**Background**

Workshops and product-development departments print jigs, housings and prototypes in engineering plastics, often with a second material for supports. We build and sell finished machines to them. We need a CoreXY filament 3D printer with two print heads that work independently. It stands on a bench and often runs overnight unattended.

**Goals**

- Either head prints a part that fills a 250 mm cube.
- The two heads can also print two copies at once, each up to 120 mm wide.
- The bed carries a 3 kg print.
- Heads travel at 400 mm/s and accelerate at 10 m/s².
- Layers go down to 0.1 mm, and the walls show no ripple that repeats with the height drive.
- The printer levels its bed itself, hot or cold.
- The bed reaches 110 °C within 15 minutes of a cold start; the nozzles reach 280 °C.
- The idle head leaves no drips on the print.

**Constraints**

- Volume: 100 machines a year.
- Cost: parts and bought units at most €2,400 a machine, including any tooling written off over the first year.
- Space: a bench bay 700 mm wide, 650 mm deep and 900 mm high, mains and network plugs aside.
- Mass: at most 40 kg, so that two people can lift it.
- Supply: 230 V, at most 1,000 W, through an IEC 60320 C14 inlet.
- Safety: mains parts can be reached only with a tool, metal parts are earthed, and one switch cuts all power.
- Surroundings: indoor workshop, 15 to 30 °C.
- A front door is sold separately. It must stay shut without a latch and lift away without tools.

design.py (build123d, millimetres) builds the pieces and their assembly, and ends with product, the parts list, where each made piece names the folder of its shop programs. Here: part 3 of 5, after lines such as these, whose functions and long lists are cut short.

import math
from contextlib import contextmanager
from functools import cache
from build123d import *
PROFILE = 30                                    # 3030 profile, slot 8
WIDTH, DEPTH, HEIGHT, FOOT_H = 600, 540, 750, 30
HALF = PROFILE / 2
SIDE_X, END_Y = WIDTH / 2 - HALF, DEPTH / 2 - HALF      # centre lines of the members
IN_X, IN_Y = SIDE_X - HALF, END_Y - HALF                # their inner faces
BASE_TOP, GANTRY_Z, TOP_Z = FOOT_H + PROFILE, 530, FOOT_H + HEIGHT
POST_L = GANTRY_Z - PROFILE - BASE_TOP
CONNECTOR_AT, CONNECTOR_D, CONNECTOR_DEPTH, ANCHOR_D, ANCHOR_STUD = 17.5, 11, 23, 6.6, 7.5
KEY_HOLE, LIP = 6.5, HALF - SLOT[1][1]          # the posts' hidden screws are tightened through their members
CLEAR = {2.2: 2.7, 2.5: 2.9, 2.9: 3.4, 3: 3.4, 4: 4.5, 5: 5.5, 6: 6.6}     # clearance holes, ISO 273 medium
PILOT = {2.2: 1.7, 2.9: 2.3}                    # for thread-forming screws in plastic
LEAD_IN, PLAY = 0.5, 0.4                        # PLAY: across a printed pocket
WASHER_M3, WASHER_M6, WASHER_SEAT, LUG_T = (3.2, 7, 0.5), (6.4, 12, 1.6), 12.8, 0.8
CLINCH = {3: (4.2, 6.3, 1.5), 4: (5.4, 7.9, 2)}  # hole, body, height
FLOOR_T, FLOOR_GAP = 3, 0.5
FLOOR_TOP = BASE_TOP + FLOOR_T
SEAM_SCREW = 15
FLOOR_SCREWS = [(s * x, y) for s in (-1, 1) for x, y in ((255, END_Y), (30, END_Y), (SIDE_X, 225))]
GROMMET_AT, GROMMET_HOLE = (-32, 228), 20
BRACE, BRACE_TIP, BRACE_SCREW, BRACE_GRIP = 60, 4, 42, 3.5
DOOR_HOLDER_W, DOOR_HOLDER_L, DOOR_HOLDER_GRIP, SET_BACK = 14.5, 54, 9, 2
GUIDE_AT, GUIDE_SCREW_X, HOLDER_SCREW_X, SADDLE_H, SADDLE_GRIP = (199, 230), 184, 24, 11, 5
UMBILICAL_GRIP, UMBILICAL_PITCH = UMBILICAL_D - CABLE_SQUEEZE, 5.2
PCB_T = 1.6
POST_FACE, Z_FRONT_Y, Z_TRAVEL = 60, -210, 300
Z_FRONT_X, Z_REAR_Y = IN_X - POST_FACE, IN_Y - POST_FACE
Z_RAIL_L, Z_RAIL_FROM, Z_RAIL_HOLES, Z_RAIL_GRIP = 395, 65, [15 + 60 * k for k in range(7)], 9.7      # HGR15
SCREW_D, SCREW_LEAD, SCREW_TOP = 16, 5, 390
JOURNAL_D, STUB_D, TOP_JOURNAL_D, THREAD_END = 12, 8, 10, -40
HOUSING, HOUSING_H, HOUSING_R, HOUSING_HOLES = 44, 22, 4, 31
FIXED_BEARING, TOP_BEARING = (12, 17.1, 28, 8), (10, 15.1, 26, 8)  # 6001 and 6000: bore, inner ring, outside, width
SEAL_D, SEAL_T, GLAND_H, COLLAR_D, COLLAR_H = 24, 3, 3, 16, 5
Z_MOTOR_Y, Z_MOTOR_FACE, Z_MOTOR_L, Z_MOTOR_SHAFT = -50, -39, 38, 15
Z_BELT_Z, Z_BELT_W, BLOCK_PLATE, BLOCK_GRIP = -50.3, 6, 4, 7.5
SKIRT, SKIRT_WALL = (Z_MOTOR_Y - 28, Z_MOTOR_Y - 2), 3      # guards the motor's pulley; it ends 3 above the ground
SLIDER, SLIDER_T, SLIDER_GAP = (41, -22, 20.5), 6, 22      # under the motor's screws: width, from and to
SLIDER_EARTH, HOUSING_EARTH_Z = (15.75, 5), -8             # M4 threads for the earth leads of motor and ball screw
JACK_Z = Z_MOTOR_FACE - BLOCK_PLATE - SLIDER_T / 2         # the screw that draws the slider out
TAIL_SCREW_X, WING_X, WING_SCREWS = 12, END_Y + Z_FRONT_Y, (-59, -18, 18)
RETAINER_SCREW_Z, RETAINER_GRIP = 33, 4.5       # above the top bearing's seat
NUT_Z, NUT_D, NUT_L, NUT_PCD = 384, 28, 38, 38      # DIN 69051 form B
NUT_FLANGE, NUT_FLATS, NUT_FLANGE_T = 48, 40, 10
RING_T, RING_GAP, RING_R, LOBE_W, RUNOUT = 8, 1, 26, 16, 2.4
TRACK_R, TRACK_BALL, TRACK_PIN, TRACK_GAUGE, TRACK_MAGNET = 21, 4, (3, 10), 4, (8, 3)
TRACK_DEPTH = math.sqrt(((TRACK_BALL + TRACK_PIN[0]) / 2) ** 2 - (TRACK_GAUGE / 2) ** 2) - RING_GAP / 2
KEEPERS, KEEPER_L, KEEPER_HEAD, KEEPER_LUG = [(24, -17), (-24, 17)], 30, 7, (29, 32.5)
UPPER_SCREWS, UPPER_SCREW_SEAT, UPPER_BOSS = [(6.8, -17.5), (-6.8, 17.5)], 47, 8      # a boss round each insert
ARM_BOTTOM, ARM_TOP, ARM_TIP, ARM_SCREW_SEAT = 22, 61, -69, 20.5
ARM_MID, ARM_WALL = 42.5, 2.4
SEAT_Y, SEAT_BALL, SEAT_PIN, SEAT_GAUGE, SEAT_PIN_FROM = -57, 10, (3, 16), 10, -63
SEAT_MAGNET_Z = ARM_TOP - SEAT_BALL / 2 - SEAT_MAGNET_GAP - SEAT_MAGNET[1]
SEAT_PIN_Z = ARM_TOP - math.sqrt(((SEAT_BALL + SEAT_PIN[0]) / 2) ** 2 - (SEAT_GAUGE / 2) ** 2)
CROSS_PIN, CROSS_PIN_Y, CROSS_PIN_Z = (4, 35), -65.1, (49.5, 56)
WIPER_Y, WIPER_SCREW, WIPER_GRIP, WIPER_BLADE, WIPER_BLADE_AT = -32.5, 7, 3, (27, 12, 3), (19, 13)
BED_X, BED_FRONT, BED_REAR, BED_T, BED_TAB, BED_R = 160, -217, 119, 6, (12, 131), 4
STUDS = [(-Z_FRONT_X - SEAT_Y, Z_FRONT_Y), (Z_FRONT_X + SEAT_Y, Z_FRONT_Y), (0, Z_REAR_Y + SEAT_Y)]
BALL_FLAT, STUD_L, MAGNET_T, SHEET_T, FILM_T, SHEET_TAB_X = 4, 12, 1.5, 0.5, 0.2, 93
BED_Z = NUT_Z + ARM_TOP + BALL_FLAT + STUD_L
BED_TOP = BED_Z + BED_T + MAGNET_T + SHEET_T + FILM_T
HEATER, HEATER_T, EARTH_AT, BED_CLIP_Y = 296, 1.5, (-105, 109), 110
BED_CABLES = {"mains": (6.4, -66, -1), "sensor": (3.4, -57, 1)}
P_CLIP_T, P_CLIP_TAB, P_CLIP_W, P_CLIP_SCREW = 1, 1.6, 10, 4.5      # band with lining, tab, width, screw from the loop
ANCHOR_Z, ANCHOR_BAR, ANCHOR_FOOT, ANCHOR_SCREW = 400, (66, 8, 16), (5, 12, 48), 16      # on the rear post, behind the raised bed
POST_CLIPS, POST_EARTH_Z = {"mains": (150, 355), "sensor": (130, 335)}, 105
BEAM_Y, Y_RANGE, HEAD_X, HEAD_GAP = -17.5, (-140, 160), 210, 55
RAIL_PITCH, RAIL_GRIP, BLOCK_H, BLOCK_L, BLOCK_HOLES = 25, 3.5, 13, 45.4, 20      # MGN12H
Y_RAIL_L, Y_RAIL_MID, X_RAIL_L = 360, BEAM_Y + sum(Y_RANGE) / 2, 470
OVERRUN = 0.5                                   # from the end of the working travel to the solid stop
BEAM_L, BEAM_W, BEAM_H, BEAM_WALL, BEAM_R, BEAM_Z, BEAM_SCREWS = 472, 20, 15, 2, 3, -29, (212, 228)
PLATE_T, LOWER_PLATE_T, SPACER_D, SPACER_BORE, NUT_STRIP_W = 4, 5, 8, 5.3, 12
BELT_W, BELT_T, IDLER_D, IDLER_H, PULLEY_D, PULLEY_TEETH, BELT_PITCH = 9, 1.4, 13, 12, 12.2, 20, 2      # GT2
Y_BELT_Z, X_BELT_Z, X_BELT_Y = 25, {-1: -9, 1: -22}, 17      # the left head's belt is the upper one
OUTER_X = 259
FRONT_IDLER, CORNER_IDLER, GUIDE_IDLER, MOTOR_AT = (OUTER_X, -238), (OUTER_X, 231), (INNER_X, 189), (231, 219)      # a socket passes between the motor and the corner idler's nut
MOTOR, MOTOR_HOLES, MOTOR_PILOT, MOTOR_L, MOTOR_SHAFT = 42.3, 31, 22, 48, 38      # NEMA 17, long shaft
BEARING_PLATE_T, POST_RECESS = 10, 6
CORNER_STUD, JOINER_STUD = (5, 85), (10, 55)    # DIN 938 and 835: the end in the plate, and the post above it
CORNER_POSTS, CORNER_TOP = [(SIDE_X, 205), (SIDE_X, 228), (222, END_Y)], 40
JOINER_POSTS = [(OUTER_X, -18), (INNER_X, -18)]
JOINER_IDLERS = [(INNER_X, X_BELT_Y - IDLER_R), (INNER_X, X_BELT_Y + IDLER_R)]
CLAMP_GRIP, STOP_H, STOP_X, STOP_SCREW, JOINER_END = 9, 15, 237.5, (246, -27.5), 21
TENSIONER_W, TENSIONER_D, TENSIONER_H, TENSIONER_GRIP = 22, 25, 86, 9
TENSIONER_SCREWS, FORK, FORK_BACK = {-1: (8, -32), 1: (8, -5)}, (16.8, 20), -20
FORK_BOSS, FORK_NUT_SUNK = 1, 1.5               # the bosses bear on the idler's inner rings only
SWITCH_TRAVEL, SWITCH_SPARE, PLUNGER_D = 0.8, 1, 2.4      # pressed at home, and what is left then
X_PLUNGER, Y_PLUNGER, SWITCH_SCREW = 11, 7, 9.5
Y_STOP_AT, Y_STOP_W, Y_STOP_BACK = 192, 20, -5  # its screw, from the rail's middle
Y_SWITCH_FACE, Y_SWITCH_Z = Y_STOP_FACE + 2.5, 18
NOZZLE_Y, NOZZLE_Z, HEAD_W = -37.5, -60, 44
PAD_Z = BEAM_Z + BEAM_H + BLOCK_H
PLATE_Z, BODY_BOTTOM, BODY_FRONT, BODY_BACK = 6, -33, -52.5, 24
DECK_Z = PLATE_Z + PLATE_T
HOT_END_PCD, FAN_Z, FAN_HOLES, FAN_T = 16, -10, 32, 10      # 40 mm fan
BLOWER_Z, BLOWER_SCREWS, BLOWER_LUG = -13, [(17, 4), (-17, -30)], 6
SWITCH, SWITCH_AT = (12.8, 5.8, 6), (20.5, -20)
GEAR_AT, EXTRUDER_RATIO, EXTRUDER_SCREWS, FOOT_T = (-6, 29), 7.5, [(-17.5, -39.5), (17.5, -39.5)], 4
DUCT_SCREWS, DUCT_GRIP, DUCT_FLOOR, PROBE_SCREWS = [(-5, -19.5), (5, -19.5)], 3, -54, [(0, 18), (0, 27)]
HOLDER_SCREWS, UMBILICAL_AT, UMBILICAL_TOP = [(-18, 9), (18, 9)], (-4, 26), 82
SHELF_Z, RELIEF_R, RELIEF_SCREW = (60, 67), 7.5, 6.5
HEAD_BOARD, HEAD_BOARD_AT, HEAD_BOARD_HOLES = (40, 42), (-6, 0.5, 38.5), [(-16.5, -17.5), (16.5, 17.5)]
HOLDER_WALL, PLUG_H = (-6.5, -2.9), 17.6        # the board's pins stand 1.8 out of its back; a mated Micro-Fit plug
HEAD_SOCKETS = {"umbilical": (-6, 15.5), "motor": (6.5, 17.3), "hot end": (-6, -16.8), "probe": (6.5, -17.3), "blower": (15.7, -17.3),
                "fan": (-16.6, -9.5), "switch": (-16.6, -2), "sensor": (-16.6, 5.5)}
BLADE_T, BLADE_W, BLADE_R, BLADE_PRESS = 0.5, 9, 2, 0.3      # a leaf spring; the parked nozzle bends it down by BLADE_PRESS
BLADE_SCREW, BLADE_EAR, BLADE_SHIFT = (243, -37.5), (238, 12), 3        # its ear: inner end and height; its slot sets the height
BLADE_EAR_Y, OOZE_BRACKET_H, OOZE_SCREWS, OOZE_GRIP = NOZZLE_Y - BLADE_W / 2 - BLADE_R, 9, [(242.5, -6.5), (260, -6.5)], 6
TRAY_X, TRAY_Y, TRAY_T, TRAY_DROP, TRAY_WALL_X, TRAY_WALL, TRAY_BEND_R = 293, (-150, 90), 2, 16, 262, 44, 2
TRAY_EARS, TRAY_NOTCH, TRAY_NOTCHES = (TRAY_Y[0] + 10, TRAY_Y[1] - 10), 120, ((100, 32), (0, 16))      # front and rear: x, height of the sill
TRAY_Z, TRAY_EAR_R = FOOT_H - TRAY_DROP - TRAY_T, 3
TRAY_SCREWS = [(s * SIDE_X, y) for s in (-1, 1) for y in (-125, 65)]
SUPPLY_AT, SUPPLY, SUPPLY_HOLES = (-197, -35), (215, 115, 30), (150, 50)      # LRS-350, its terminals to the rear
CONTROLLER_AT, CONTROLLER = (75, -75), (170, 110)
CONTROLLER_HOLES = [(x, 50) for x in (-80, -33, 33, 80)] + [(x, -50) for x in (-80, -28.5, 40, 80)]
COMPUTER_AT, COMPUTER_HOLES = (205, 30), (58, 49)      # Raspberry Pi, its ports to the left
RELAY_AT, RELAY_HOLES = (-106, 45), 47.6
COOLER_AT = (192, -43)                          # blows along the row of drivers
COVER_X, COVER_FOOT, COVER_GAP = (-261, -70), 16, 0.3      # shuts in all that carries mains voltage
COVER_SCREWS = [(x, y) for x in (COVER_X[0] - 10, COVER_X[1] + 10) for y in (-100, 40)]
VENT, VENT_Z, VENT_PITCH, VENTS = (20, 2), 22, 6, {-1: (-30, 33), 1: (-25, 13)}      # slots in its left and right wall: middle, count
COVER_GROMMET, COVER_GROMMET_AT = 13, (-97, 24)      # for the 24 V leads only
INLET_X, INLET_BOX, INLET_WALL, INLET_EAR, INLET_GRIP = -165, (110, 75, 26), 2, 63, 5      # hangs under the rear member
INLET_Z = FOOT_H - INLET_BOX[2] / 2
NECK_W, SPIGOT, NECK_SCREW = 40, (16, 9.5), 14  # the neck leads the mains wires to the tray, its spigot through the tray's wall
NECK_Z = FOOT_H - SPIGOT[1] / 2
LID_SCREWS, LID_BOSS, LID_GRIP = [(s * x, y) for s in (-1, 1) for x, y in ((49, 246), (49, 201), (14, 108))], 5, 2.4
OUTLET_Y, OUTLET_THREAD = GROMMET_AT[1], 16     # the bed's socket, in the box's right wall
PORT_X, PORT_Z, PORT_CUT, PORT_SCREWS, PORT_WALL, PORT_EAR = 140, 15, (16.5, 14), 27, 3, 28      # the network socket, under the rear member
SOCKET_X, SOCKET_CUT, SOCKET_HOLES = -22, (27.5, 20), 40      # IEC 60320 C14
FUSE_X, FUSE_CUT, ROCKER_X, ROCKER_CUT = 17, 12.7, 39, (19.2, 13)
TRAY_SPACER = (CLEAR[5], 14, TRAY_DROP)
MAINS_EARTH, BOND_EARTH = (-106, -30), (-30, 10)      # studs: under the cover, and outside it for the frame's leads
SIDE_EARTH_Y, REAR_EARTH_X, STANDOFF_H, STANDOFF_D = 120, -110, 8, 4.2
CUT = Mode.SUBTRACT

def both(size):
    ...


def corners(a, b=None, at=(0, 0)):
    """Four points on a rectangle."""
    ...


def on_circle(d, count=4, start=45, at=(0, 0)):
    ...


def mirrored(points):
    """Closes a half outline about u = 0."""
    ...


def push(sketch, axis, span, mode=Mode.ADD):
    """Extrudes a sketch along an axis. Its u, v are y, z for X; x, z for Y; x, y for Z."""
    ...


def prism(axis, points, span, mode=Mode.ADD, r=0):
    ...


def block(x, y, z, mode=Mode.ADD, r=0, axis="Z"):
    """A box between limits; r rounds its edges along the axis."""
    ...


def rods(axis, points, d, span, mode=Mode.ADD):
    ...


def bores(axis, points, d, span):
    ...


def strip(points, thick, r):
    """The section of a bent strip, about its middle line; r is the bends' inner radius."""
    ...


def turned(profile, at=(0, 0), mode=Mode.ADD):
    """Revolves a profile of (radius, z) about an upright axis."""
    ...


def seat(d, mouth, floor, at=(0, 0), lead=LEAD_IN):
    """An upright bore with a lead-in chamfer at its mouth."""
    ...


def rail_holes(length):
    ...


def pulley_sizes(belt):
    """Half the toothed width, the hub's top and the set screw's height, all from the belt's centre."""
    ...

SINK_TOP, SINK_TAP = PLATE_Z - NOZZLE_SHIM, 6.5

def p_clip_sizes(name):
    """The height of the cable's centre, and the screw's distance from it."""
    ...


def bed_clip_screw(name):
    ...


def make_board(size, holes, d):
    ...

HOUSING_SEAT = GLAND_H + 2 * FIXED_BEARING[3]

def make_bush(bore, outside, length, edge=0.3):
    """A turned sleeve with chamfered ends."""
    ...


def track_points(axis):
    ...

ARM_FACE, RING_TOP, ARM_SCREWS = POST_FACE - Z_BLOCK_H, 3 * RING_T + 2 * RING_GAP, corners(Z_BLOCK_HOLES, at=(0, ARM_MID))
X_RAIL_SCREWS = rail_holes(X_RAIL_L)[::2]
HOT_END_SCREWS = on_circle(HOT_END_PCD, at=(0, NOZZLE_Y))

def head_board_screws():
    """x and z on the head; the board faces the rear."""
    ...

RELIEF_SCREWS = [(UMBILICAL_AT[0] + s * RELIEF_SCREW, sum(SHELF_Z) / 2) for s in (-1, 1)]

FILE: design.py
def strain_relief(half):
    """The front (-1) or rear (1) half of the clamp in which the umbilical's sheath ends."""
    (x, y), (bottom, top) = UMBILICAL_AT, SHELF_Z
    with BuildPart() as relief:
        block((x - 10, x + 10), (y - RELIEF_R, y + RELIEF_R), SHELF_Z, r=1)
        turned([(0, top), (RELIEF_R - 0.5, top), (4.3, top + 9), (4.3, UMBILICAL_TOP), (0, UMBILICAL_TOP)], UMBILICAL_AT)
        seat(UMBILICAL_GRIP, UMBILICAL_TOP, bottom, UMBILICAL_AT, 0.8)
        block((x - 10, x + 10), (y, y - half * RELIEF_R), (bottom, UMBILICAL_TOP), CUT)
        bores("Y", RELIEF_SCREWS, CLEAR[2.2] if half > 0 else PILOT[2.2], (y - RELIEF_R, y + RELIEF_R))
    return relief.part


@cache
def make_board_holder():
    (x, y, _), (front, back), top, relief = HEAD_BOARD_AT, HOLDER_WALL, SHELF_Z[1], strain_relief(-1)
    plug, shelf_end = x - HEAD_SOCKETS["umbilical"][0], UMBILICAL_AT[1] - RELIEF_R
    with BuildPart() as holder:
        block(both(HEAD_W), (front, 14), (DECK_Z, DECK_Z + FOOT_T), r=2)
        block((x - 20, x + 22), HOLDER_WALL, (DECK_Z, top), r=3, axis="Y")
        prism("X", [(front - 5.5, DECK_Z), (5, DECK_Z), (5, top), (front, top)], (x + 20.5, x + 23.5))      # rib against the umbilical's pull
        block((x - 20, x + 20), (front, 3), SHELF_Z, r=3, axis="Y")
        prism("Z", [(-14, 0), (13, 0), (13, shelf_end - 4), (6, shelf_end + 4), (2, shelf_end + 4), (2, shelf_end + 1), (-14, shelf_end + 1)], SHELF_Z)
        block((plug - 6, plug + 6), (y + PCB_T + 2, shelf_end - 2), SHELF_Z, CUT, r=2)      # a finger reaches the plug's latch here
        add(relief)
        bores("Y", RELIEF_SCREWS, PILOT[2.2], (shelf_end + 1, UMBILICAL_AT[1]))
        rods("Y", head_board_screws(), 6, (back, y))
        bores("Y", head_board_screws(), PILOT[2.2], (front, y))
        bores("Y", [GEAR_AT], 12, HOLDER_WALL)      # air for the motor
        bores("Z", HOLDER_SCREWS, CLEAR[3], (DECK_Z, DECK_Z + FOOT_T))
    return holder.part


@cache
def make_relief_cap():
    return strain_relief(1)


@cache
def make_head_board():
    return make_board(HEAD_BOARD, HEAD_BOARD_HOLES, 2.7)


# ======== Electrics
@cache
def make_controller():
    return make_board(CONTROLLER, CONTROLLER_HOLES, 3.2)


BOARD_STANDOFFS = [(CONTROLLER_AT[0] + x, CONTROLLER_AT[1] + y) for x, y in CONTROLLER_HOLES]
COMPUTER_STANDOFFS = corners(*COMPUTER_HOLES, at=COMPUTER_AT)
SUPPLY_SCREWS = corners(*SUPPLY_HOLES[::-1], at=SUPPLY_AT)
RELAY_SCREWS = [(RELAY_AT[0] + x, RELAY_AT[1]) for x in both(RELAY_HOLES)]
COOLER_SCREWS = [(COOLER_AT[0] + z - BLOWER_Z, COOLER_AT[1] + x) for x, z in BLOWER_SCREWS]
NECK_WINDOW, NECK_SCREWS = (SPIGOT[0] + 0.6, SPIGOT[1] + 0.6), [(-NECK_SCREW, NECK_Z), (NECK_SCREW, NECK_Z)]
TRAY_NUTS = {3: COOLER_SCREWS, 4: RELAY_SCREWS + COVER_SCREWS}
CLINCH_HOLES = [(STANDOFF_D, BOARD_STANDOFFS + COMPUTER_STANDOFFS), (4, [MAINS_EARTH, BOND_EARTH]), *((CLINCH[d][0], points) for d, points in TRAY_NUTS.items())]


@cache
def make_tray_spacer():
    return make_bush(*TRAY_SPACER)

@cache
def make_tray():
    (front, rear), outer = TRAY_Y, TRAY_BEND_R + TRAY_T
    with BuildPart() as tray:
        with BuildSketch() as section:
            Polygon((front, TRAY_WALL), (front, 0), (rear, 0), (rear, TRAY_WALL), (rear - TRAY_T, TRAY_WALL), (rear - TRAY_T, TRAY_T),
                    (front + TRAY_T, TRAY_T), (front + TRAY_T, TRAY_WALL), align=None)
            fillet(section.vertices().filter_by(lambda v: v.Y == TRAY_T), TRAY_BEND_R)
            fillet(section.vertices().filter_by(lambda v: v.Y == 0), outer)
        push(section.sketch, "X", both(2 * TRAY_WALL_X))
        block(both(2 * TRAY_X), TRAY_EARS, (0, TRAY_T), r=TRAY_EAR_R)
        bores("Z", TRAY_SCREWS, CLEAR[5], (0, TRAY_T))
        bores("Z", SUPPLY_SCREWS, CLEAR[4], (0, TRAY_T))
        for d, points in CLINCH_HOLES:
            bores("Z", points, d, (0, TRAY_T))
        walls, z, (width, high) = ((front, front + TRAY_T), (rear - TRAY_T, rear)), NECK_Z - TRAY_Z, NECK_WINDOW
        block((INLET_X - width / 2, INLET_X + width / 2), walls[1], (z - high / 2, z + high / 2), CUT)
        bores("Y", [(INLET_X + x, z) for x, _ in NECK_SCREWS], CLEAR[2.9], walls[1])
        for wall, (x, sill) in zip(walls, TRAY_NOTCHES):      # the 24 V cables leave here
            block((x - TRAY_NOTCH / 2, x + TRAY_NOTCH / 2), wall, (sill, TRAY_WALL + 9), CUT, r=4, axis="Y")
    return tray.part


COVER_Y = (TRAY_Y[0] + TRAY_T + COVER_GAP, TRAY_Y[1] - TRAY_T - COVER_GAP)
COVER_FOOT_Y = (COVER_Y[0] + TRAY_BEND_R, COVER_Y[1] - TRAY_BEND_R)      # the feet clear the tray's bends


def cover_line():
    """The middle of the mains cover's sheet, in x and z: foot, wall, top, wall, foot."""
    (left, right), half = COVER_X, TRAY_T / 2
    low, high = TRAY_T + half, TRAY_WALL - half
    return [(left - COVER_FOOT, low), (left + half, low), (left + half, high), (right - half, high), (right - half, low), (right + COVER_FOOT, low)]


def vent_row(side):
    middle, count = VENTS[side]
    return [middle + VENT_PITCH * (k - (count - 1) / 2) for k in range(count)]


@cache
def make_mains_cover():      # stands between the tray's walls, over supply, relay and earth stud
    with BuildPart() as cover:
        push(strip(cover_line(), TRAY_T, TRAY_BEND_R), "Y", COVER_Y)
        for ends in zip(COVER_Y, COVER_FOOT_Y):
            block(both(WIDTH), ends, (0, 2 * TRAY_T + TRAY_BEND_R), CUT)
        for side, x in zip((-1, 1), COVER_X):
            with BuildSketch() as vents:
                with Locations(*[(y, VENT_Z) for y in vent_row(side)]):
                    SlotOverall(*VENT, rotation=90)
            push(vents.sketch, "X", (x, x - side * TRAY_T), CUT)
        bores("X", [COVER_GROMMET_AT], COVER_GROMMET, (COVER_X[1] - TRAY_T, COVER_X[1]))
        bores("Z", COVER_SCREWS, CLEAR[4], (TRAY_T, 2 * TRAY_T))
    return cover.part


def inlet_plan(inset):
    (width, depth, _), face = INLET_BOX, DEPTH / 2
    neck, side, shoulder = NECK_W / 2 - inset, width / 2 - inset, face - depth + inset
    return mirrored([(neck, TRAY_Y[1] + inset), (neck, shoulder), (side, shoulder), (side, face - inset)])


@cache
def make_inlet_box():
    wall, face, end, bottom = INLET_WALL, DEPTH / 2, TRAY_Y[1], FOOT_H - INLET_BOX[2]
    screws, side, spigot = [(SOCKET_X + x, INLET_Z) for x in both(SOCKET_HOLES)], INLET_BOX[0] / 2, FOOT_H - SPIGOT[1]
    with BuildPart() as box:
        prism("Z", inlet_plan(0), (bottom, FOOT_H))
        block(both(2 * INLET_EAR + 14), (END_Y - 10, END_Y + 10), (FOOT_H - INLET_GRIP, FOOT_H), r=3)
        block(both(SPIGOT[0]), (end - 4, end), (spigot, FOOT_H))
        prism("Z", inlet_plan(wall), (bottom, FOOT_H - wall), CUT)
        block(both(SPIGOT[0] - 2 * wall), (end - 4, end + wall), (spigot + wall, FOOT_H - wall), CUT)
        for x, z in screws:
            block((x - 4, x + 4), (face - 9, face), (z - 4, FOOT_H))
        for x, z in NECK_SCREWS:
            block((x - 4.5, x + 4.5), (end, end + 10), (z - 4, FOOT_H))
        rods("Z", LID_SCREWS, 9, (bottom + LID_BOSS, FOOT_H))
        bores("Y", screws, PILOT[2.9], (face - 8, face))
        bores("Y", NECK_SCREWS, PILOT[2.9], (end, end + 8.5))
        bores("Z", LID_SCREWS, PILOT[2.9], (bottom, bottom + LID_BOSS + 9))
        for x, (across, up) in ((SOCKET_X, SOCKET_CUT), (ROCKER_X, ROCKER_CUT)):
            block((x - across / 2, x + across / 2), (face - wall, face), (INLET_Z - up / 2, INLET_Z + up / 2), CUT)
        bores("Y", [(FUSE_X, INLET_Z)], FUSE_CUT, (face - wall, face))
        bores("X", [(OUTLET_Y, INLET_Z)], OUTLET_THREAD + PLAY, (side - wall, side))
        bores("Z", [(x, END_Y) for x in both(2 * INLET_EAR)], CLEAR[5], (FOOT_H - INLET_GRIP, FOOT_H))
    return box.part


@cache
def make_inlet_lid():      # lies inside the box's rim
    inset = INLET_WALL + PLAY / 2
    with BuildPart() as lid:
        rods("Z", LID_SCREWS, 10, (0, LID_BOSS))
        prism("Z", inlet_plan(inset), (0, LID_BOSS), Mode.INTERSECT)
        prism("Z", inlet_plan(inset), (0, INLET_WALL))
        bores("Z", LID_SCREWS, CLEAR[2.9], (0, LID_BOSS))
        bores("Z", LID_SCREWS, 5.9, (0, LID_BOSS - LID_GRIP))
    return lid.part


@cache
def make_port_holder():      # carries the network socket; x = 0 is its middle, y and z are the frame's
    face, (across, up), wall = DEPTH / 2, PORT_CUT, (DEPTH / 2 - PORT_WALL, DEPTH / 2)
    with BuildPart() as holder:
        prism("X", [(END_Y - 8, FOOT_H), (face, FOOT_H), (face, 4), (wall[0], 4), (wall[0], FOOT_H - INLET_GRIP), (END_Y - 8, FOOT_H - INLET_GRIP)], both(2 * PORT_EAR + 14))
        block(both(across), wall, (PORT_Z - up / 2, PORT_Z + up / 2), CUT)
        bores("Y", [(x, PORT_Z) for x in both(PORT_SCREWS)], CLEAR[3], wall)
        bores("Z", [(-PORT_EAR, END_Y), (PORT_EAR, END_Y)], CLEAR[5], (FOOT_H - INLET_GRIP, FOOT_H))
    return holder.part


# ======== Assembly: each copy is entered with its place, its body and the way it goes in
RIGHT, LEFT, REAR, FRONT, UP, DOWN = (1, 0, 0), (-1, 0, 0), (0, 1, 0), (0, -1, 0), (0, 0, 1), (0, 0, -1)
SIDES = {-1: "left", 1: "right"}
Z_UNITS = {"left": Pos(-Z_FRONT_X, Z_FRONT_Y) * Rot(0, 0, 90), "right": Pos(Z_FRONT_X, Z_FRONT_Y) * Rot(0, 0, -90), "rear": Pos(0, Z_REAR_Y)}
FIXED, BEAM = Pos(0, 0, GANTRY_Z), Pos(0, BEAM_Y, GANTRY_Z)
HEADS = {side: Pos(side * HEAD_X) * BEAM for side in SIDES}
FROM_FRONT = (70, (0, -150, 0))
places, bodies, joins, steps = {}, {"frame": []}, [], [[]]
joints, loops, stops, couples, followers, bends, drives, tools = [], [], [], [], [], [], [], []


def at(x, y, z, way=UP, along=None):
    """A place whose z points one way and whose y lies along another."""
    way = Vector(way)
    along = Vector(along or (UP if abs(way.Y) > 0.9 else REAR))
    return Location(Plane((x, y, z), x_dir=along.cross(way), z_dir=way))


def point(place, x=0, y=0, z=0):
    return [round(v, 3) + 0 for v in (place * Pos(x, y, z)).position]


def heading(place, way=UP):
    return [round(v, 4) + 0 for v in (place * Pos(*way)).position - place.position]


def enter(name, place, body="frame"):
    places.setdefault(name, []).append(place)
    bodies.setdefault(body, []).append(f"{name}-{len(places[name])}")
    return bodies[body][-1]


def step(copies, way=UP, travel=30, **more):
    if not steps[-1]:
        steps[-1].append({"put": copies})
    else:
        steps[-1].append({"put": copies, **({} if "path" in more or "in_place" in more else {"from": list(way), "travel": travel}), **more})


def put(name, place, way=UP, travel=30, body="frame", join=None, **more):
    """One copy, or a list of them that go in the same way. join: (the copy it is joined to, how)."""
    copies = [enter(name, p, body) for p in (place if isinstance(place, list) else [place])]
    step(list(copies), way, travel, **more)
    if join:
        joins.extend([copy, *join] for copy in copies)
    return copies if isinstance(place, list) else copies[0]


@contextmanager
def group(name, way=UP, travel=30, path=None):
    """What is put inside is built aside, and then goes in as one."""
    steps.append([])
    yield
    inner = steps.pop()
    steps[-1].append({"group": name, "steps": inner})
    steps[-1].append({"put": ["@" + name], **({} if len(steps[-1]) == 1 else {"path": path} if path else {"from": list(way), "travel": travel})})


def screw(name, seats, body="frame", out=None, **more):
    """Screws that come from the side of their heads. out: how one gets in line, if it starts inside the frame."""
    length, way = float(name.partition("x")[2] or 25), heading(seats[0])
    if out:
        more["path"] = [[v * out[0] for v in way], list(out[1])]
    return put(name, seats, way, length + 2, body, **more)


def inserts(d, seats, host, body="frame"):      # knurled, and melted in
    put(f"Insert M{d}", seats, heading(seats[0]), 10, body, (host, "press"))


def slot_nuts(d, seats):
    """Hammer nuts drop into the slot and take a quarter turn."""
    for place in seats:
        put(f"Slot nut M{d}", place, heading(place), 10, turn={"at": point(place), "axis": heading(place), "angle": 90})


def into_slots(name, seats, grip, washer=False, **more):
    for place in seats:
        if washer:
            screw("Washer M6", [place * Pos(0, 0, grip)], **more)
        screw(name, [place * Pos(0, 0, grip + WASHER_M6[2] * washer)], **more)


def bolt_on(name, place, way, seats, screws, grip, travel=30, out=None, washer=False):
    """A piece on the frame, with its slot nuts and screws."""
    slot_nuts(int(screws.partition(" M")[2][0]), seats)
    copy = put(name, place, way, travel)
    into_slots(screws, seats, grip, washer, out=out)
    return copy


def earth_point(place, d, body="frame", turns=(0,)):
    """A toothed washer bites through the coat; the lugs lie on it. Gives the place of the screw or nut."""
    put(f"Lock washer M{d}", place, heading(place), 15, body)
    for k, turn in enumerate(turns, 1):
        put(f"Earth lug M{d}", place * Pos(0, 0, k * LUG_T) * Rot(0, 0, turn), heading(place), 15, body)
    return place * Pos(0, 0, (len(turns) + 1) * LUG_T)


def frame_earth(place):
    slot_nuts(6, [place])
    screw("Button screw M6x8", [earth_point(place, 6)])


def p_clip(name, seat, screws, body="frame"):
    """A clip of one of the bed's cables. seat: the place of its screw; the cable runs along its y, on the side of -x."""
    put(f"{name.title()} clip", seat * Pos(-p_clip_sizes(name)[1]), heading(seat), 10, body)
    screw(screws, [seat * Pos(0, 0, P_CLIP_TAB)], body)


def hinge(name, on, place, way=UP):
    joints.append({"name": name, "type": "hinge", "on": on, "moves": name, "at": point(place), "axis": heading(place, way)})


def slide(name, on, moves, place, way, travel):
    joints.append({"name": name, "type": "slide", "on": on, "moves": moves, "at": point(place), "axis": list(way), "range": list(travel)})


def plunger(name, switch, tip, on, meets, travel):
    """The moving part of a homing switch; tip looks outward. Its own spring pushes it out."""
    piece, length = ("Y switch plunger", Y_PLUNGER) if on == "frame" else ("X switch plunger", X_PLUNGER)
    copy = enter(piece, tip * Pos(0, 0, -length), name)
    steps[-1][-1]["put"] = [switch, copy]
    slide(name, on, name, tip, heading(tip), travel)
    followers.append({"joint": name, "between": [copy, meets], "toward": 1})


def member(name, start, run, face, length, way=UP, travel=60):
    """A profile from start along run, with a connector at each end whose barrel shows on face. The set screw draws the anchor and its slot nut in."""
    place = at(*start, run, tuple(Vector(run).cross(Vector(face))))
    put(name, place, way, travel)
    for end, out in ((0, -1), (length, 1)):
        barrel, anchor = place * at(HALF, 0, end - out * CONNECTOR_AT, RIGHT, UP), place * at(0, 0, end, (0, 0, out), (0, out, 0))
        put("Connector barrel", barrel, face, 25)
        put("Connector anchor", anchor, heading(anchor), 35)
        put("Slot nut M6", anchor * at(0, 0, 0, DOWN), heading(anchor), 10)
        screw("Set screw M8x12", [barrel * Pos(0, 0, 12 - HALF + ANCHOR_D / 2 - 0.5)])


def post(x, y):
    """A screw is started in each end; the members' slots slide over the heads."""
    put("Z post", Pos(x, y, BASE_TOP))
    screw("Button screw M8x20", [at(x, y, BASE_TOP - LIP, DOWN)])
    screw("Button screw M8x20", [at(x, y, BASE_TOP + POST_L + LIP)])


def build_frame():
    levels = (FOOT_H + HALF, GANTRY_Z - HALF)
    for side, hand in SIDES.items():
        x, out = side * SIDE_X, (side, 0, 0)
        with group(hand + " side", UP, GANTRY_Z):
            post(x, Z_FRONT_Y)
            for z in levels:
                member("Side member", (x, -IN_Y, z), REAR, out, 2 * IN_Y, REAR)
            for y in (-END_Y, END_Y):
                put("Upright", Pos(x, y, FOOT_H), UP, GANTRY_Z)
        if side < 0:
            with group("rear ladder", UP, HEIGHT):
                post(0, END_Y)
                for z in levels:
                    member("Rear member", (-IN_X, END_Y, z), RIGHT, REAR, 2 * IN_X, RIGHT, 300)
    with group("front member", UP, HEIGHT):
        member("Cross member", (-IN_X, -END_Y, levels[0]), RIGHT, FRONT, 2 * IN_X)


def build_floor():
    rear = [at(x, y, BASE_TOP, UP, REAR if abs(x) == SIDE_X else RIGHT) for x, y in FLOOR_SCREWS]
    braces = [at(s * (IN_X - BRACE_SCREW), -END_Y, BASE_TOP, UP, RIGHT) for s in SIDES]
    slot_nuts(6, rear + braces)
    put("Rear floor", Pos(0, 0, BASE_TOP), path=[[0, 0, 4], [0, -100, 0], [WIDTH + 20, 0, 0]])
    put("Front floor", Pos(0, 0, BASE_TOP), path=[[0, 0, 4], [0, 100, 0], [WIDTH + 20, 0, 0]])
    into_slots("Cap screw M6x12", rear, FLOOR_T, washer=True)
    put("Seam strap", Pos(0, 0, BASE_TOP - FLOOR_T), DOWN, 60)
    seam = [Pos(0, y, BASE_TOP) for y in (-SEAM_SCREW, SEAM_SCREW)]
    put("Lock washer M6", [p * Pos(0, 0, FLOOR_T) for p in seam])      # they bond both halves to the bare strap, which is earthed
    into_slots("Cap screw M6x16", seam, FLOOR_T + LUG_T)
    front, rear = (p * at(0, 0, -FLOOR_T, DOWN, LEFT) for p in seam)
    put("Nut M6", [front, earth_point(rear, 6)], DOWN)
    put("Grommet", Pos(*GROMMET_AT, BASE_TOP))
    for side, floor_seat in zip(SIDES, braces):
        inward = (-side, 0, 0)
        bolt_on("Corner brace", at(side * IN_X, -END_Y, FLOOR_TOP, (0, side, 0), UP), FRONT,
                [at(side * IN_X, -END_Y, FLOOR_TOP + BRACE_SCREW, inward, UP)], "Cap screw M6x12", BRACE_GRIP, 40, FROM_FRONT, washer=True)
        into_slots("Cap screw M6x16", [floor_seat], BRACE_GRIP + FLOOR_T, washer=True)


def build_motor(place, size, body, pulley, pulley_place, belt):
    """A stepper with its pulley, set on the bench. Gives the motor's two parts and the pulley."""
    with group(body, heading(place, DOWN), 45):
        motor = [enter(size + " stator", place), enter(size + " rotor", place, body)]
        step(list(motor))
        pulley = build_pulley(pulley, pulley_place, belt, 5, heading(place), body)
    hinge(body, "frame", place)
    return motor, pulley


def motor_screws(name, place, grip):
    screw(name, [place * Pos(x, y, grip) for x, y in corners(MOTOR_HOLES)])


def build_pulley(name, place, belt, bore, way, body):
    """One set screw bears on the shaft's flat, which faces the place's y. They go in with thread locker."""
    pulley, z = put(name, place, way, 40, body), pulley_sizes(belt)[2]
    put("Set screw M3x4", place * at(0, bore / 2 - 0.5 + 4, z, REAR), heading(place, REAR), 8, body)
    if belt == BELT_W:
        put("Set screw M3x4", place * at(bore / 2 + 4, 0, z, RIGHT), heading(place, RIGHT), 8, body)
    return pulley


def build_bearing(name, place, body, host):
    rings = [enter(name + " inner ring", place, body), enter(name + " outer ring", place)]
    step(rings, heading(place), 25)
    if host:
        joins.append([rings[1], host, "press"])
    return rings


def z_earths(hand):
    """Where the earth leads of a Z unit end: on the motor's slider, the bearing housing and the frame. They run on the side away from the wing."""
    side, floor = -1 if hand == "right" else 1, Z_UNITS[hand] * Pos(0, 0, BASE_TOP)
    x, y = SLIDER_EARTH
    return (floor * at(side * x, Z_MOTOR_Y + y, JACK_Z - SLIDER_T / 2, DOWN, (side, 0, 0)),
            floor * at(side * HOUSING / 2, 0, HOUSING_EARTH_Z, (side, 0, 0), REAR),
            floor * at(0, POST_FACE, -HALF, FRONT, (side, 0, 0)))


def build_z_drive(hand, unit):
    axis, turning, arm = "z " + hand, f"z {hand} screw", hand + " arm"
    floor, inward = unit * Pos(0, 0, BASE_TOP), heading(unit, FRONT)
    rail = unit * at(0, POST_FACE, Z_RAIL_FROM, FRONT, UP)
    seats = [rail * Pos(0, y) for y in Z_RAIL_HOLES]
    slot_nuts(4, seats)
    carriage = enter("Z carriage", unit * at(0, POST_FACE, NUT_Z + ARM_MID, FRONT, UP), arm)
    step([enter("Z rail", rail), carriage], inward, 40)
    into_slots("Cap screw M4x16", seats[:-1], Z_RAIL_GRIP, out=(100, (0, -DEPTH, 0)))
    into_slots("Cap screw M4x16", seats[-1:], Z_RAIL_GRIP, out=(100, (0, -DEPTH, 0)), aside={carriage: [0, 0, -80]})

    wing = {"left": -1, "right": 1, "rear": 0}[hand]
    seats = [floor * at(x, POST_FACE + HALF, -PROFILE, DOWN, RIGHT) for x in (-TAIL_SCREW_X, TAIL_SCREW_X)]
    seats += [floor * at(wing * WING_X, y, -PROFILE, DOWN, REAR) for y in WING_SCREWS if wing]
    slot_nuts(6, seats)
    slider_earth, housing_earth, member_earth = z_earths(hand)
    frame_earth(member_earth)
    with group(hand + " Z drive", DOWN, 70):
        z_block = put(f"{hand.title()} Z block", floor)
        inserts(5, [floor * Pos(x, y, -HOUSING_H) for x, y in corners(HOUSING_HOLES)], z_block)
        face = floor * at(0, Z_MOTOR_Y, Z_MOTOR_FACE, DOWN, FRONT)
        motor, driver = build_motor(face, "Z motor", axis + " motor", "Z motor pulley", floor * at(0, Z_MOTOR_Y, Z_BELT_Z, UP, FRONT), Z_BELT_W)
        put("Motor slider", floor * Pos(0, Z_MOTOR_Y, JACK_Z), DOWN)
        motor_screws("Button screw M3x14", face, BLOCK_PLATE + SLIDER_T)
        screw("Cap screw M3x16", [floor * at(0, SKIRT[0], JACK_Z, FRONT)])
        screw("Button screw M4x6", [earth_point(slider_earth, 4)])
        housing = put("Bearing housing", floor * Rot(0, 0, 180 * (hand == "right")))
        put("Shaft seal", floor * Pos(0, 0, -HOUSING_H), join=(housing, "press"))
        for k in (2, 1):
            build_bearing("Fixed bearing", floor * Pos(0, 0, -GLAND_H - k * FIXED_BEARING[3]), turning, None)
        gland = put("Bearing gland", floor * Pos(0, 0, -GLAND_H))
        put("Shaft seal", floor * at(0, 0, 0, DOWN), join=(gland, "press"))
    into_slots("Cap screw M6x16", seats, BLOCK_GRIP, washer=True)
    screw("Cap screw M5x30", [floor * Pos(x, y, FLOOR_T) for x, y in corners(HOUSING_HOLES)])
    screw("Button screw M4x6", [earth_point(housing_earth, 4, turns=(0, 180))])      # one lead to the frame, one to the motor
    put("Bearing collar", floor * Pos(0, 0, -GLAND_H), body=turning)
    flange = unit * Pos(0, 0, NUT_Z)
    spindle, nut = enter("Ball screw", floor, turning), enter("Ball nut", flange, arm)
    step([spindle, nut], UP, 70)
    put("Bearing collar", floor * Pos(0, 0, -HOUSING_SEAT - COLLAR_H), DOWN, 40, turning)
    put("Locknut M12", floor * at(0, 0, -HOUSING_SEAT - COLLAR_H, DOWN), DOWN, 40, turning)
    driven = build_pulley("Screw pulley", floor * Pos(0, 0, Z_BELT_Z), Z_BELT_W, STUB_D, DOWN, turning)
    belt = put("Z belt", floor * Pos(0, 0, Z_BELT_Z), in_place="wound")      # a closed belt, slipped on with the motor slid in

    build_arm(hand, flange, arm, nut)
    top = floor * Pos(0, 0, SCREW_TOP)
    seats = [top * at(0, POST_FACE, RETAINER_SCREW_Z, FRONT, UP)]
    slot_nuts(6, seats)
    with group(hand + " retainer", UP, 60):
        inner, _ = build_bearing("Top bearing", top, turning, put("Top retainer", top))
    joins.append([inner, spindle, "press"])
    into_slots("Cap screw M6x12", seats, RETAINER_GRIP)

    slide(axis, "frame", arm, unit * Pos(0, POST_FACE - HALF, NUT_Z + ARM_MID), UP, (-Z_TRAVEL, GANTRY_Z + NOZZLE_Z - BED_TOP))
    hinge(turning, "frame", floor * Pos(0, 0, -HOUSING_H / 2))
    couples.append({"follows": turning, "drive": axis, "ratio": -360 / SCREW_LEAD, "between": [spindle, nut], "unit": True})
    couples.append({"follows": axis + " motor", "drive": turning, "between": [driver, driven], "belt": belt})
    drives.append({"joint": axis, "by": motor, "rated": 320, "peak": 480, "speed": 30})      # 0.3 and 0.45 N m at 85%


def build_arm(hand, flange, arm, nut):
    def ring_pins(ring, copy, axis, z):
        turn = ring * Rot(0, 0, 90 * (axis == "Y"))
        return [put("Track pin", [turn * at(s * (TRACK_R - TRACK_PIN[1] / 2), u, z, (s, 0, 0)) for u in both(TRACK_GAUGE)], heading(turn, (s, 0, 0)), 15, arm, (copy, "press"))
                for s in (1, -1)]

    def ring_magnets(ring, copy, axis, z, way):
        put("Track magnet", [ring * Pos(x, y, z) for x, y in track_points(axis)], way, 10, arm, (copy, "glue"))

    lower, middle, upper = (flange * Pos(0, 0, k * (RING_T + RING_GAP)) for k in range(3))
    with group(hand + " lower ring", UP, 90):
        copy = put("Lower ring", lower, body=arm)
        inserts(5, [lower * at(x, y, 0, DOWN) for x, y in on_circle(NUT_PCD)], copy, arm)
        inserts(3, [lower * Pos(x, y, RING_T) for x, y in KEEPERS], copy, arm)
        ring_magnets(lower, copy, "X", 0, DOWN)
        tracks = ring_pins(lower, copy, "X", RING_T - TRACK_DEPTH)
    screw("Button screw M5x16", [flange * at(x, y, -NUT_FLANGE_T, DOWN) for x, y in on_circle(NUT_PCD)], arm)
    balls = put("Track ball", [middle * Pos(x, y, -RING_GAP / 2) for x, y in track_points("X")], body=arm)
    with group(hand + " middle ring", UP, 80):
        copy = put("Middle ring", middle, body=arm)
        ring_pins(middle, copy, "X", TRACK_DEPTH)
        tracks += ring_pins(middle, copy, "Y", RING_T - TRACK_DEPTH)
    balls += put("Track ball", [upper * Pos(x, y, -RING_GAP / 2) for x, y in track_points("Y")], body=arm)
    with group(hand + " upper ring", UP, 70):
        copy = put("Upper ring", upper, body=arm)
        inserts(3, [upper * Pos(x, y, RING_T) for x, y in UPPER_SCREWS], copy, arm)
        ring_magnets(upper, copy, "Y", RING_T - TRACK_MAGNET[1], UP)
        ring_pins(upper, copy, "Y", TRACK_DEPTH)
    joins.extend([ball, pin, "rests"] for ball, pins in zip(balls, tracks) for pin in pins)

    run_down = {part: [0, 0, -10] for part in bodies[arm][bodies[arm].index(nut):]}      # the nut clears the lower screws' way
    copy, inward = put("Z arm", flange, UP, 70, arm), heading(flange, FRONT)
    put("Cap screw M4x16", [flange * at(x, ARM_SCREW_SEAT, z, FRONT) for x, z in ARM_SCREWS], inward, 110, arm, aside=run_down)
    screw("Cap screw M3x25", [flange * Pos(x, y, UPPER_SCREW_SEAT) for x, y in UPPER_SCREWS], arm)
    screw("Keeper screw M3x30", [flange * Pos(x, y, KEEPER_LUG[1] + 0.5) for x, y in KEEPERS], arm)      # left loose, with thread locker
    put("Seat magnet", flange * Pos(0, SEAT_Y, SEAT_MAGNET_Z), UP, 20, arm, (copy, "glue"))
    put("Seat pin", [flange * at(x, SEAT_PIN_FROM, SEAT_PIN_Z, REAR) for x in both(SEAT_GAUGE)], inward, 25, arm, (copy, "press"))
    put("Cross pin", [flange * at(-CROSS_PIN[1] / 2, CROSS_PIN_Y, z, RIGHT) for z in CROSS_PIN_Z], heading(flange, RIGHT if hand == "left" else LEFT), 40, arm, (copy, "press"))
    if hand != "rear":
        wiper = Pos(*point(flange, 0, WIPER_Y, ARM_TOP))
        mount = put("Wiper mount", wiper, body=arm)
        screw("Tapping screw 2.9x13", [wiper * Pos(x, 0, WIPER_GRIP) for x in (-WIPER_SCREW, WIPER_SCREW)], arm)
        put("Wiper blade", wiper * at(0, WIPER_BLADE_AT[0] + WIPER_BLADE[2] / 2, WIPER_BLADE_AT[1], FRONT, UP), body=arm, join=(mount, "press"))


def build_bed():
    bed = Pos(0, 0, BED_Z)
    with group("bed", UP, 350):
        plate = put("Bed plate", bed, body="bed")
        put("Bed heater", bed, DOWN, body="bed", join=(plate, "glue"))
        screw("Countersunk screw M4x25", [bed * Pos(x, y, BED_T) for x, y in STUDS], "bed")
        put("Bed spacer", [bed * Pos(x, y, -STUD_L) for x, y in STUDS], DOWN, body="bed")
        balls = put("Bed ball", [bed * Pos(x, y, -STUD_L - BALL_FLAT) for x, y in STUDS], DOWN, body="bed")
        screw("Button screw M4x6", [earth_point(bed * at(*EARTH_AT, 0, DOWN, RIGHT), 4, "bed")], "bed")
        for name, (_, _, side) in BED_CABLES.items():
            p_clip(name, bed * at(bed_clip_screw(name), BED_CLIP_Y, 0, DOWN, (0, -side, 0)), "Button screw M4x6", "bed")
        layer = put("Magnet layer", bed * Pos(0, 0, BED_T), body="bed", join=(plate, "glue"))
        sheet = put("Print sheet", bed * Pos(0, 0, BED_T + MAGNET_T), body="bed", join=(layer, "magnet"))
        film = put("Print film", bed * Pos(0, 0, BED_TOP - BED_Z - FILM_T), body="bed", join=(sheet, "glue"))
    # The bed lies on three seats. The Z axes run their range together, and differ by 5 at most, to level it
    seats = [[*stud, NUT_Z + ARM_TOP] for stud in STUDS]
    joints.append({"name": "bed level", "type": "ball", "on": "rear arm", "moves": "bed", "at": seats[2], "axis": list(UP),
                   "range": {"tilt": [-1, 1], "lean": [-1, 1], "turn": [-0.5, 0.5]}, "lifts_off": True})
    loops.extend({"between": [hand + " arm", "bed"], "type": "slot", "at": seat, "axis": list(REAR), "along": list(RIGHT)} for hand, seat in zip(SIDES.values(), seats))
    tools.append({"on": film, "at": [0, (BED_FRONT + BED_REAR) / 2, BED_TOP], "payload_kg": 3})


def build_bed_cable_way():
    """Clips up the rear post, and the anchor from which the bed's cables hang in their loop."""
    anchor = Pos(0, END_Y, ANCHOR_Z)
    seats = [anchor * at(-HALF, 0, s * ANCHOR_SCREW, LEFT, UP) for s in SIDES]
    slot_nuts(5, seats)
    with group("cable anchor", LEFT):
        copy = put("Cable anchor", anchor)
        for name, (_, _, side) in BED_CABLES.items():
            seat = anchor * at(bed_clip_screw(name), -ANCHOR_BAR[1] / 2, 0, FRONT, (0, 0, side))
            inserts(4, [seat], copy)
            p_clip(name, seat, "Button screw M4x8")
    into_slots("Cap screw M5x12", seats, ANCHOR_FOOT[0])
    for name, heights in POST_CLIPS.items():
        for z in heights:
            seat = at(-HALF, END_Y, z, LEFT, (0, 0, -BED_CABLES[name][2]))
            slot_nuts(4, [seat])
            p_clip(name, seat, "Button screw M4x8")
    frame_earth(FRAME_EARTHS["post"])


def stack(base, z, layers, top, body="frame"):
    """Spacers (their lengths) and idlers, slid from above onto a stud that ends at top; from z upward."""
    for layer in layers:
        if layer == "idler":
            put("Idler", base * Pos(0, 0, z + IDLER_H / 2), UP, top - z + 2, body)
        else:
            put("Shim" if layer == 1 else f"Spacer {layer}", base * Pos(0, 0, z), UP, top - z + 2, body)
        z += IDLER_H if layer == "idler" else layer


def plate_at(base, side, z, thick=PLATE_T):
    return base * Pos(0, 0, z + thick / 2) * Rot(0, 180 * (side < 0), 0)


belt_drives = {}


def build_belt_motor(axis, face, pulley_place, grip):
    belt_drives[axis] = build_motor(face, "Belt motor", axis + " motor", "Belt pulley", pulley_place, BELT_W)
    motor_screws("Button screw M3x8", face, grip)


def build_corner(side):
    """The rear corner: the far head's motor underneath, this side's Y motor on top, and a bearing for each shaft between them."""
    hand, far, under, top = SIDES[side], SIDES[-side], -PROFILE - LOWER_PLATE_T, CORNER_STUD[1] - PROFILE
    motor, corner, guide = (FIXED * Pos(side * x, y) for x, y in (MOTOR_AT, CORNER_IDLER, GUIDE_IDLER))
    below, above = ([FIXED * at(side * x, y, z, way, REAR if x == SIDE_X else RIGHT) for x, y in CORNER_POSTS] for z, way in ((-PROFILE, DOWN), (0, UP)))
    slot_nuts(5, below + above)
    with group(far + " X drive", path=[[0, 0, -40], [-side * 45, 0, 0], [0, 150, 0]]):
        put("Lower motor plate", plate_at(FIXED, side, under, LOWER_PLATE_T))
        build_belt_motor("x " + far, motor * at(0, 0, under, UP, REAR), motor * at(0, 0, X_BELT_Z[-side], DOWN if side > 0 else UP, REAR), LOWER_PLATE_T)
    into_slots("Cap screw M5x12", below, LOWER_PLATE_T)
    put("Stud M5x85", [post * Pos(0, 0, -PROFILE) for post in (corner, guide)])
    stack(corner, -PROFILE, [2, "idler", 1, "idler", 3], top)
    stack(guide, -PROFILE, [15, "idler", 3] if side > 0 else [2, "idler", 1, 15], top)
    with group(hand + " bearing plate", UP, top + 5):
        plate = put(f"{hand.title()} bearing plate", FIXED)
        for axis, seat in (("x " + far, at(0, 0, 0, DOWN)), ("y " + hand, Pos(0, 0, BEARING_PLATE_T))):
            build_bearing("Shaft bearing", motor * seat, axis + " motor", plate)
    for post in (corner, guide):
        stack(post, BEARING_PLATE_T, [9, "idler", 9], top)
    put("Spacer 36", [FIXED * Pos(side * x, y, BEARING_PLATE_T - POST_RECESS) for x, y in CORNER_POSTS])
    with group(hand + " Y drive", UP, 60):
        put("Motor plate", plate_at(FIXED, side, CORNER_TOP))
        build_belt_motor("y " + hand, motor * at(0, 0, CORNER_TOP + PLATE_T, DOWN, REAR), motor * Pos(0, 0, Y_BELT_Z), PLATE_T)
    into_slots("Cap screw M5x50", above, CORNER_TOP + PLATE_T)
    put("Locknut M5", [post * Pos(0, 0, CORNER_TOP + PLATE_T) for post in (corner, guide)])


def build_tensioner(side):
    hand = SIDES[side]
    seats = [FIXED * at(side * IN_X, -END_Y, z, (-side, 0, 0), UP) for z in TENSIONER_SCREWS[side]]
    bolt_on(f"{hand.title()} tensioner", FIXED, FRONT, seats, "Cap screw M5x16", TENSIONER_GRIP, 40, FROM_FRONT)
    for k, z in enumerate((Y_BELT_Z, X_BELT_Z[side])):
        centre = FIXED * Pos(side * FRONT_IDLER[0], FRONT_IDLER[1], z)
        with group(f"{hand} fork {k + 1}", REAR, 30):
            fork = put("Idler fork", centre)
            inserts(4, [centre * at(0, FORK_BACK, 0, FRONT)], fork)
            put("Idler", centre, REAR)
            screw("Button screw M5x25", [centre * Pos(0, 0, FORK[1] / 2)])
            put("Locknut M5", centre * at(0, 0, FORK_NUT_SUNK - FORK[1] / 2, DOWN), DOWN)
        screw("Cap screw M4x16", [FIXED * at(side * OUTER_X, SET_BACK - DEPTH / 2, z, FRONT)])

def build_y_rail(side):
    """Gives its front and its rear stop."""
    rail, holes = FIXED * Pos(side * SIDE_X, Y_RAIL_MID), rail_holes(Y_RAIL_L)[::2]
    ends = [rail * at(0, end * Y_STOP_AT, 0, UP, (0, end, 0)) for end in (-1, 1)]
    slot_nuts(3, [rail * Pos(0, y) for y in holes])
    slot_nuts(5, ends)
    carriage = enter("Y carriage", BEAM * Pos(side * SIDE_X), "gantry")
    step([enter("Y rail", rail), carriage])
    for y in holes:
        covered = abs(Y_RAIL_MID + y - BEAM_Y) < BLOCK_L / 2 + 3
        into_slots("Cap screw M3x10", [rail * Pos(0, y)], RAIL_GRIP, **({"aside": {carriage: [0, -80, 0]}} if covered else {}))
    copies = put("Y stop", ends)
    into_slots("Cap screw M5x12", ends, SADDLE_GRIP)
    return copies


def build_joiner(side):
    """Four studs stand in the lower plate; idlers, spacers and the upper plate go over them. Gives the upper plate and the X stop."""
    hand, under, top = SIDES[side], BEAM_Z - PLATE_T, BEAM_Z + JOINER_STUD[1]
    front, rear, *posts = studs = [BEAM * Pos(side * x, y) for x, y in JOINER_IDLERS + JOINER_POSTS]
    put("Lower joiner", plate_at(BEAM, side, under), DOWN, body="gantry")
    screw("Button screw M4x10", [BEAM * at(side * x, 0, under, DOWN) for x in BEAM_SCREWS], "gantry")
    put("Stud M5x55", [stud * Pos(0, 0, BEAM_Z) for stud in studs], body="gantry")
    put("Jam nut M5", [stud * at(0, 0, under, DOWN) for stud in studs], DOWN, body="gantry")
    stack(rear if side < 0 else front, BEAM_Z, [1, "idler", 2, 27], top, "gantry")
    stack(front if side < 0 else rear, BEAM_Z, [9, 3, 2, "idler", 1, 15], top, "gantry")
    for post in posts:
        stack(post, BEAM_Z, [27, 15], top, "gantry")
    with group(hand + " upper joiner", UP, top + STOP_H):
        plate = put("Upper joiner", plate_at(BEAM, side, BLOCK_H), body="gantry")
        stop = put("X stop", plate_at(BEAM, side, BLOCK_H - STOP_H, STOP_H), DOWN, body="gantry")
        screw("Tapping screw 2.9x13", [BEAM * Pos(side * STOP_SCREW[0], STOP_SCREW[1], BLOCK_H + PLATE_T)], "gantry")
    put("Locknut M5", [stud * Pos(0, 0, BLOCK_H + PLATE_T) for stud in studs], body="gantry")
    return plate, stop


def build_ooze_guard(side, hot_end):
    hand, seat = SIDES[side], BEAM * at(side * BLADE_SCREW[0], BLADE_EAR_Y, BLADE_SCREW[1], FRONT)
    with group(hand + " ooze guard", DOWN):
        bracket = put(f"{hand.title()} ooze bracket", BEAM, body="gantry")
        inserts(3, [seat], bracket, "gantry")
        bends.append([put(f"{hand.title()} ooze blade", BEAM, FRONT, body="gantry"), hot_end])
        put("Washer M3", seat * Pos(0, 0, BLADE_T), FRONT, body="gantry")
        screw("Button screw M3x6", [seat * Pos(0, 0, BLADE_T + WASHER_M3[2])], "gantry")
    screw("Cap screw M3x10", [BEAM * at(side * x, y, BEAM_Z - PLATE_T - OOZE_GRIP, DOWN) for x, y in OOZE_SCREWS], "gantry")


def build_gantry():
    y_stops, joiners = {side: build_y_rail(side) for side in SIDES}, {}
    slide("y", "frame", "gantry", BEAM * Pos(SIDE_X, 0, BLOCK_H / 2), REAR, (Y_RANGE[0] - OVERRUN, Y_RANGE[1] + OVERRUN))
    with group("gantry", UP, 320):
        put("X beam", BEAM * Pos(0, 0, BEAM_Z), body="gantry")
        put("Rail nut strip", BEAM * Pos(0, 0, BEAM_Z + BEAM_H - BEAM_WALL - PLATE_T), RIGHT, BEAM_L, "gantry")
        for side in SIDES:
            put("Joiner nut strip", BEAM * at(0, 0, BEAM_Z + BEAM_WALL, UP, (0, side, 0)), (side, 0, 0), 40, "gantry")
        rail = BEAM * at(0, 0, BEAM_Z + BEAM_H, UP, RIGHT)
        carriages = {side: enter("X carriage", Pos(side * HEAD_X) * rail, hand + " head") for side, hand in SIDES.items()}
        step([enter("X rail", rail, "gantry"), *carriages.values()])
        screw("Cap screw M3x10", [rail * Pos(0, x, RAIL_GRIP) for x in X_RAIL_SCREWS[1:-1]], "gantry")
        for side in SIDES:
            screw("Cap screw M3x10", [rail * Pos(0, side * X_RAIL_SCREWS[-1], RAIL_GRIP)], "gantry", aside={carriages[side]: [-side * 80, 0, 0]})
            joiners[side], stop = build_joiner(side)
            build_ooze_guard(side, build_head(side, stop))
    for side, hand in SIDES.items():
        place, (motor, pulley) = BEAM * at(side * SIDE_X, 0, BLOCK_H + PLATE_T, UP, (0, side, 0)), belt_drives["y " + hand]
        clamp = put("Belt clamp", place, body="gantry")
        screw("Cap screw M3x16", [place * Pos(x, y, CLAMP_GRIP) for x, y in corners(BLOCK_HOLES)], "gantry")
        belt = put("Y belt", FIXED * Pos(0, 0, Y_BELT_Z) * Rot(0, 180 * (side < 0), 0), in_place="wound")
        couples.append({"follows": f"y {hand} motor", "drive": "y", "ratio": -side * DEGREES_A_MM, "between": [pulley, clamp], "belt": belt})
        drives.append({"joint": "y", "by": motor, "rated": 55, "peak": 85, "speed": 500})      # 0.35 and 0.55 N m
        stops.extend({"joint": "y", "at": y + end * OVERRUN, "between": [joiners[side], stop]} for end, y, stop in zip((-1, 1), Y_RANGE, y_stops[side]))
        build_x_belt(side)
    tip = FIXED * at(-SIDE_X, BEAM_Y + Y_RANGE[1] + JOINER_END - SWITCH_TRAVEL, Y_SWITCH_Z - SWITCH[2] / 2, FRONT)
    plunger("y switch", put("Y switch", Y_SWITCH), tip, "frame", joiners[-1], (-SWITCH_TRAVEL - SWITCH_SPARE, 0))
    screw("Tapping screw 2.2x13", [Y_SWITCH * Pos(-SWITCH_SCREW)])


DEGREES_A_MM = 360 / (PULLEY_TEETH * BELT_PITCH)
Y_SWITCH = FIXED * at(-SIDE_X, Y_RAIL_MID + Y_STOP_AT + Y_SWITCH_FACE, Y_SWITCH_Z, UP, RIGHT)


def build_x_belt(side):
    """The belt is threaded, its ends are laid in the head's jaw, and the grip and the blower shut them in."""
    hand, head = SIDES[side], HEADS[side]
    body, (motor, pulley) = hand + " head", belt_drives["x " + hand]
    belt = put("X belt", FIXED * Pos(0, 0, X_BELT_Z[side]) * Rot(0, 180 * (side < 0), 0), in_place="wound")
    grip = put("Belt grip", head * Pos(0, X_BELT_Y, X_BELT_Z[side]), REAR, 20, body)
    put("Blower", head, REAR, 20, body)
    screw("Tapping screw 2.9x13", [head * at(x, BODY_BACK + BLOWER_LUG, z, REAR) for x, z in BLOWER_SCREWS], body, (32, (0, 0, 300)))
    couples.append({"follows": f"x {hand} motor", "drive": "x " + hand, "ratio": -DEGREES_A_MM, "between": [pulley, grip], "belt": belt})
    drives.append({"joint": "x " + hand, "by": motor, "rated": 55, "peak": 85, "speed": 500, "with": "y"})


def build_head(side, stop):
    """Gives its hot end."""
    hand, head = SIDES[side], HEADS[side]
    body, feed = hand + " head", hand + " extruder"
    head_body = put(f"{hand.title()} head body", head, UP, 50, body)
    switch = put("X switch", head * at(side * SWITCH_AT[0], SWITCH_AT[1], PLATE_Z, UP, (0, side, 0)), body=body)
    plunger(hand + " x switch", switch, BEAM * at(side * STOP_X, SWITCH_AT[1], PLATE_Z - SWITCH[2] / 2, (side, 0, 0)), body, stop, (-SWITCH_SPARE, SWITCH_TRAVEL))
    with group(hand + " hot end", UP, 80):
        put("Head plate", head * Pos(0, 0, PLATE_Z), body=body)
        put("Nozzle shim", head * Pos(0, NOZZLE_Y, SINK_TOP), DOWN, body=body)
        sink, hot_end = (enter(name, head * Pos(0, NOZZLE_Y), body) for name in ("Heat sink", "Hot end"))
        step([sink, hot_end], DOWN)
        screw("Countersunk screw M3x10", [head * Pos(x, y, DECK_Z) for x, y in HOT_END_SCREWS], body)
    screw("Countersunk screw M3x14", [head * Pos(x, y, DECK_Z) for x, y in corners(BLOCK_HOLES)], body)
    fan = head * at(0, BODY_FRONT, FAN_Z, FRONT)
    put("Hot end fan", fan, FRONT, body=body)
    screw("Tapping screw 2.9x16", [fan * Pos(x, y, FAN_T) for x, y in corners(FAN_HOLES)], body)
    put("Heat shield", head, DOWN, 30, body)
    put("Fan duct", head, DOWN, 40, body)
    screw("Tapping screw 2.9x9.5", [head * at(x, y, BODY_BOTTOM - DUCT_GRIP, DOWN) for x, y in DUCT_SCREWS], body)
    if side < 0:
        put("Bed probe", head, DOWN, 10, body)
        screw("Tapping screw 2.2x6.5", [head * at(x, y, DUCT_FLOOR - PCB_T, DOWN) for x, y in PROBE_SCREWS], body)
    gear, stator, rotor = enter("Extruder gear", head, feed), enter("Extruder stator", head, body), enter("Extruder rotor", head, feed + " motor")
    step([enter("Extruder housing", head, body), gear, stator, rotor], UP, 40)
    screw("Cap screw M3x8", [head * Pos(x, y, DECK_Z + FOOT_T) for x, y in EXTRUDER_SCREWS], body)
    put("Board holder", head, UP, 70, body)
    screw("Cap screw M3x8", [head * Pos(x, y, DECK_Z + FOOT_T) for x, y in HOLDER_SCREWS], body)
    put("Head board", head * at(*HEAD_BOARD_AT, REAR, UP), REAR, 30, body)
    screw("Tapping screw 2.2x6.5", [head * at(x, HEAD_BOARD_AT[1] + PCB_T, z, REAR) for x, z in head_board_screws()], body)
    put("Relief cap", head, REAR, 15, body)
    screw("Tapping screw 2.2x13", [head * at(x, UMBILICAL_AT[1] + RELIEF_R, z, REAR) for x, z in RELIEF_SCREWS], body)

    slide("x " + hand, "gantry", body, head * Pos(0, 0, PAD_Z - BLOCK_H / 2), RIGHT, sorted((side * OVERRUN, -side * (2 * HEAD_X - HEAD_GAP))))
    stops.append({"joint": "x " + hand, "at": side * OVERRUN, "between": [head_body, stop]})
    for name, y in ((feed, NOZZLE_Y), (feed + " motor", -15)):
        hinge(name, body, head * Pos(GEAR_AT[0], y, GEAR_AT[1]), REAR)
    couples.append({"follows": feed + " motor", "drive": feed, "ratio": EXTRUDER_RATIO, "between": [rotor, gear], "unit": True})
    drives.append({"joint": feed, "by": [stator, rotor], "rated": 0.4, "peak": 0.6, "speed": 150})      # 0.06 and 0.09 N m at 90%
    tools.append({"on": hot_end, "at": point(head, 0, NOZZLE_Y, NOZZLE_Z), "payload_kg": 0})
    return hot_end
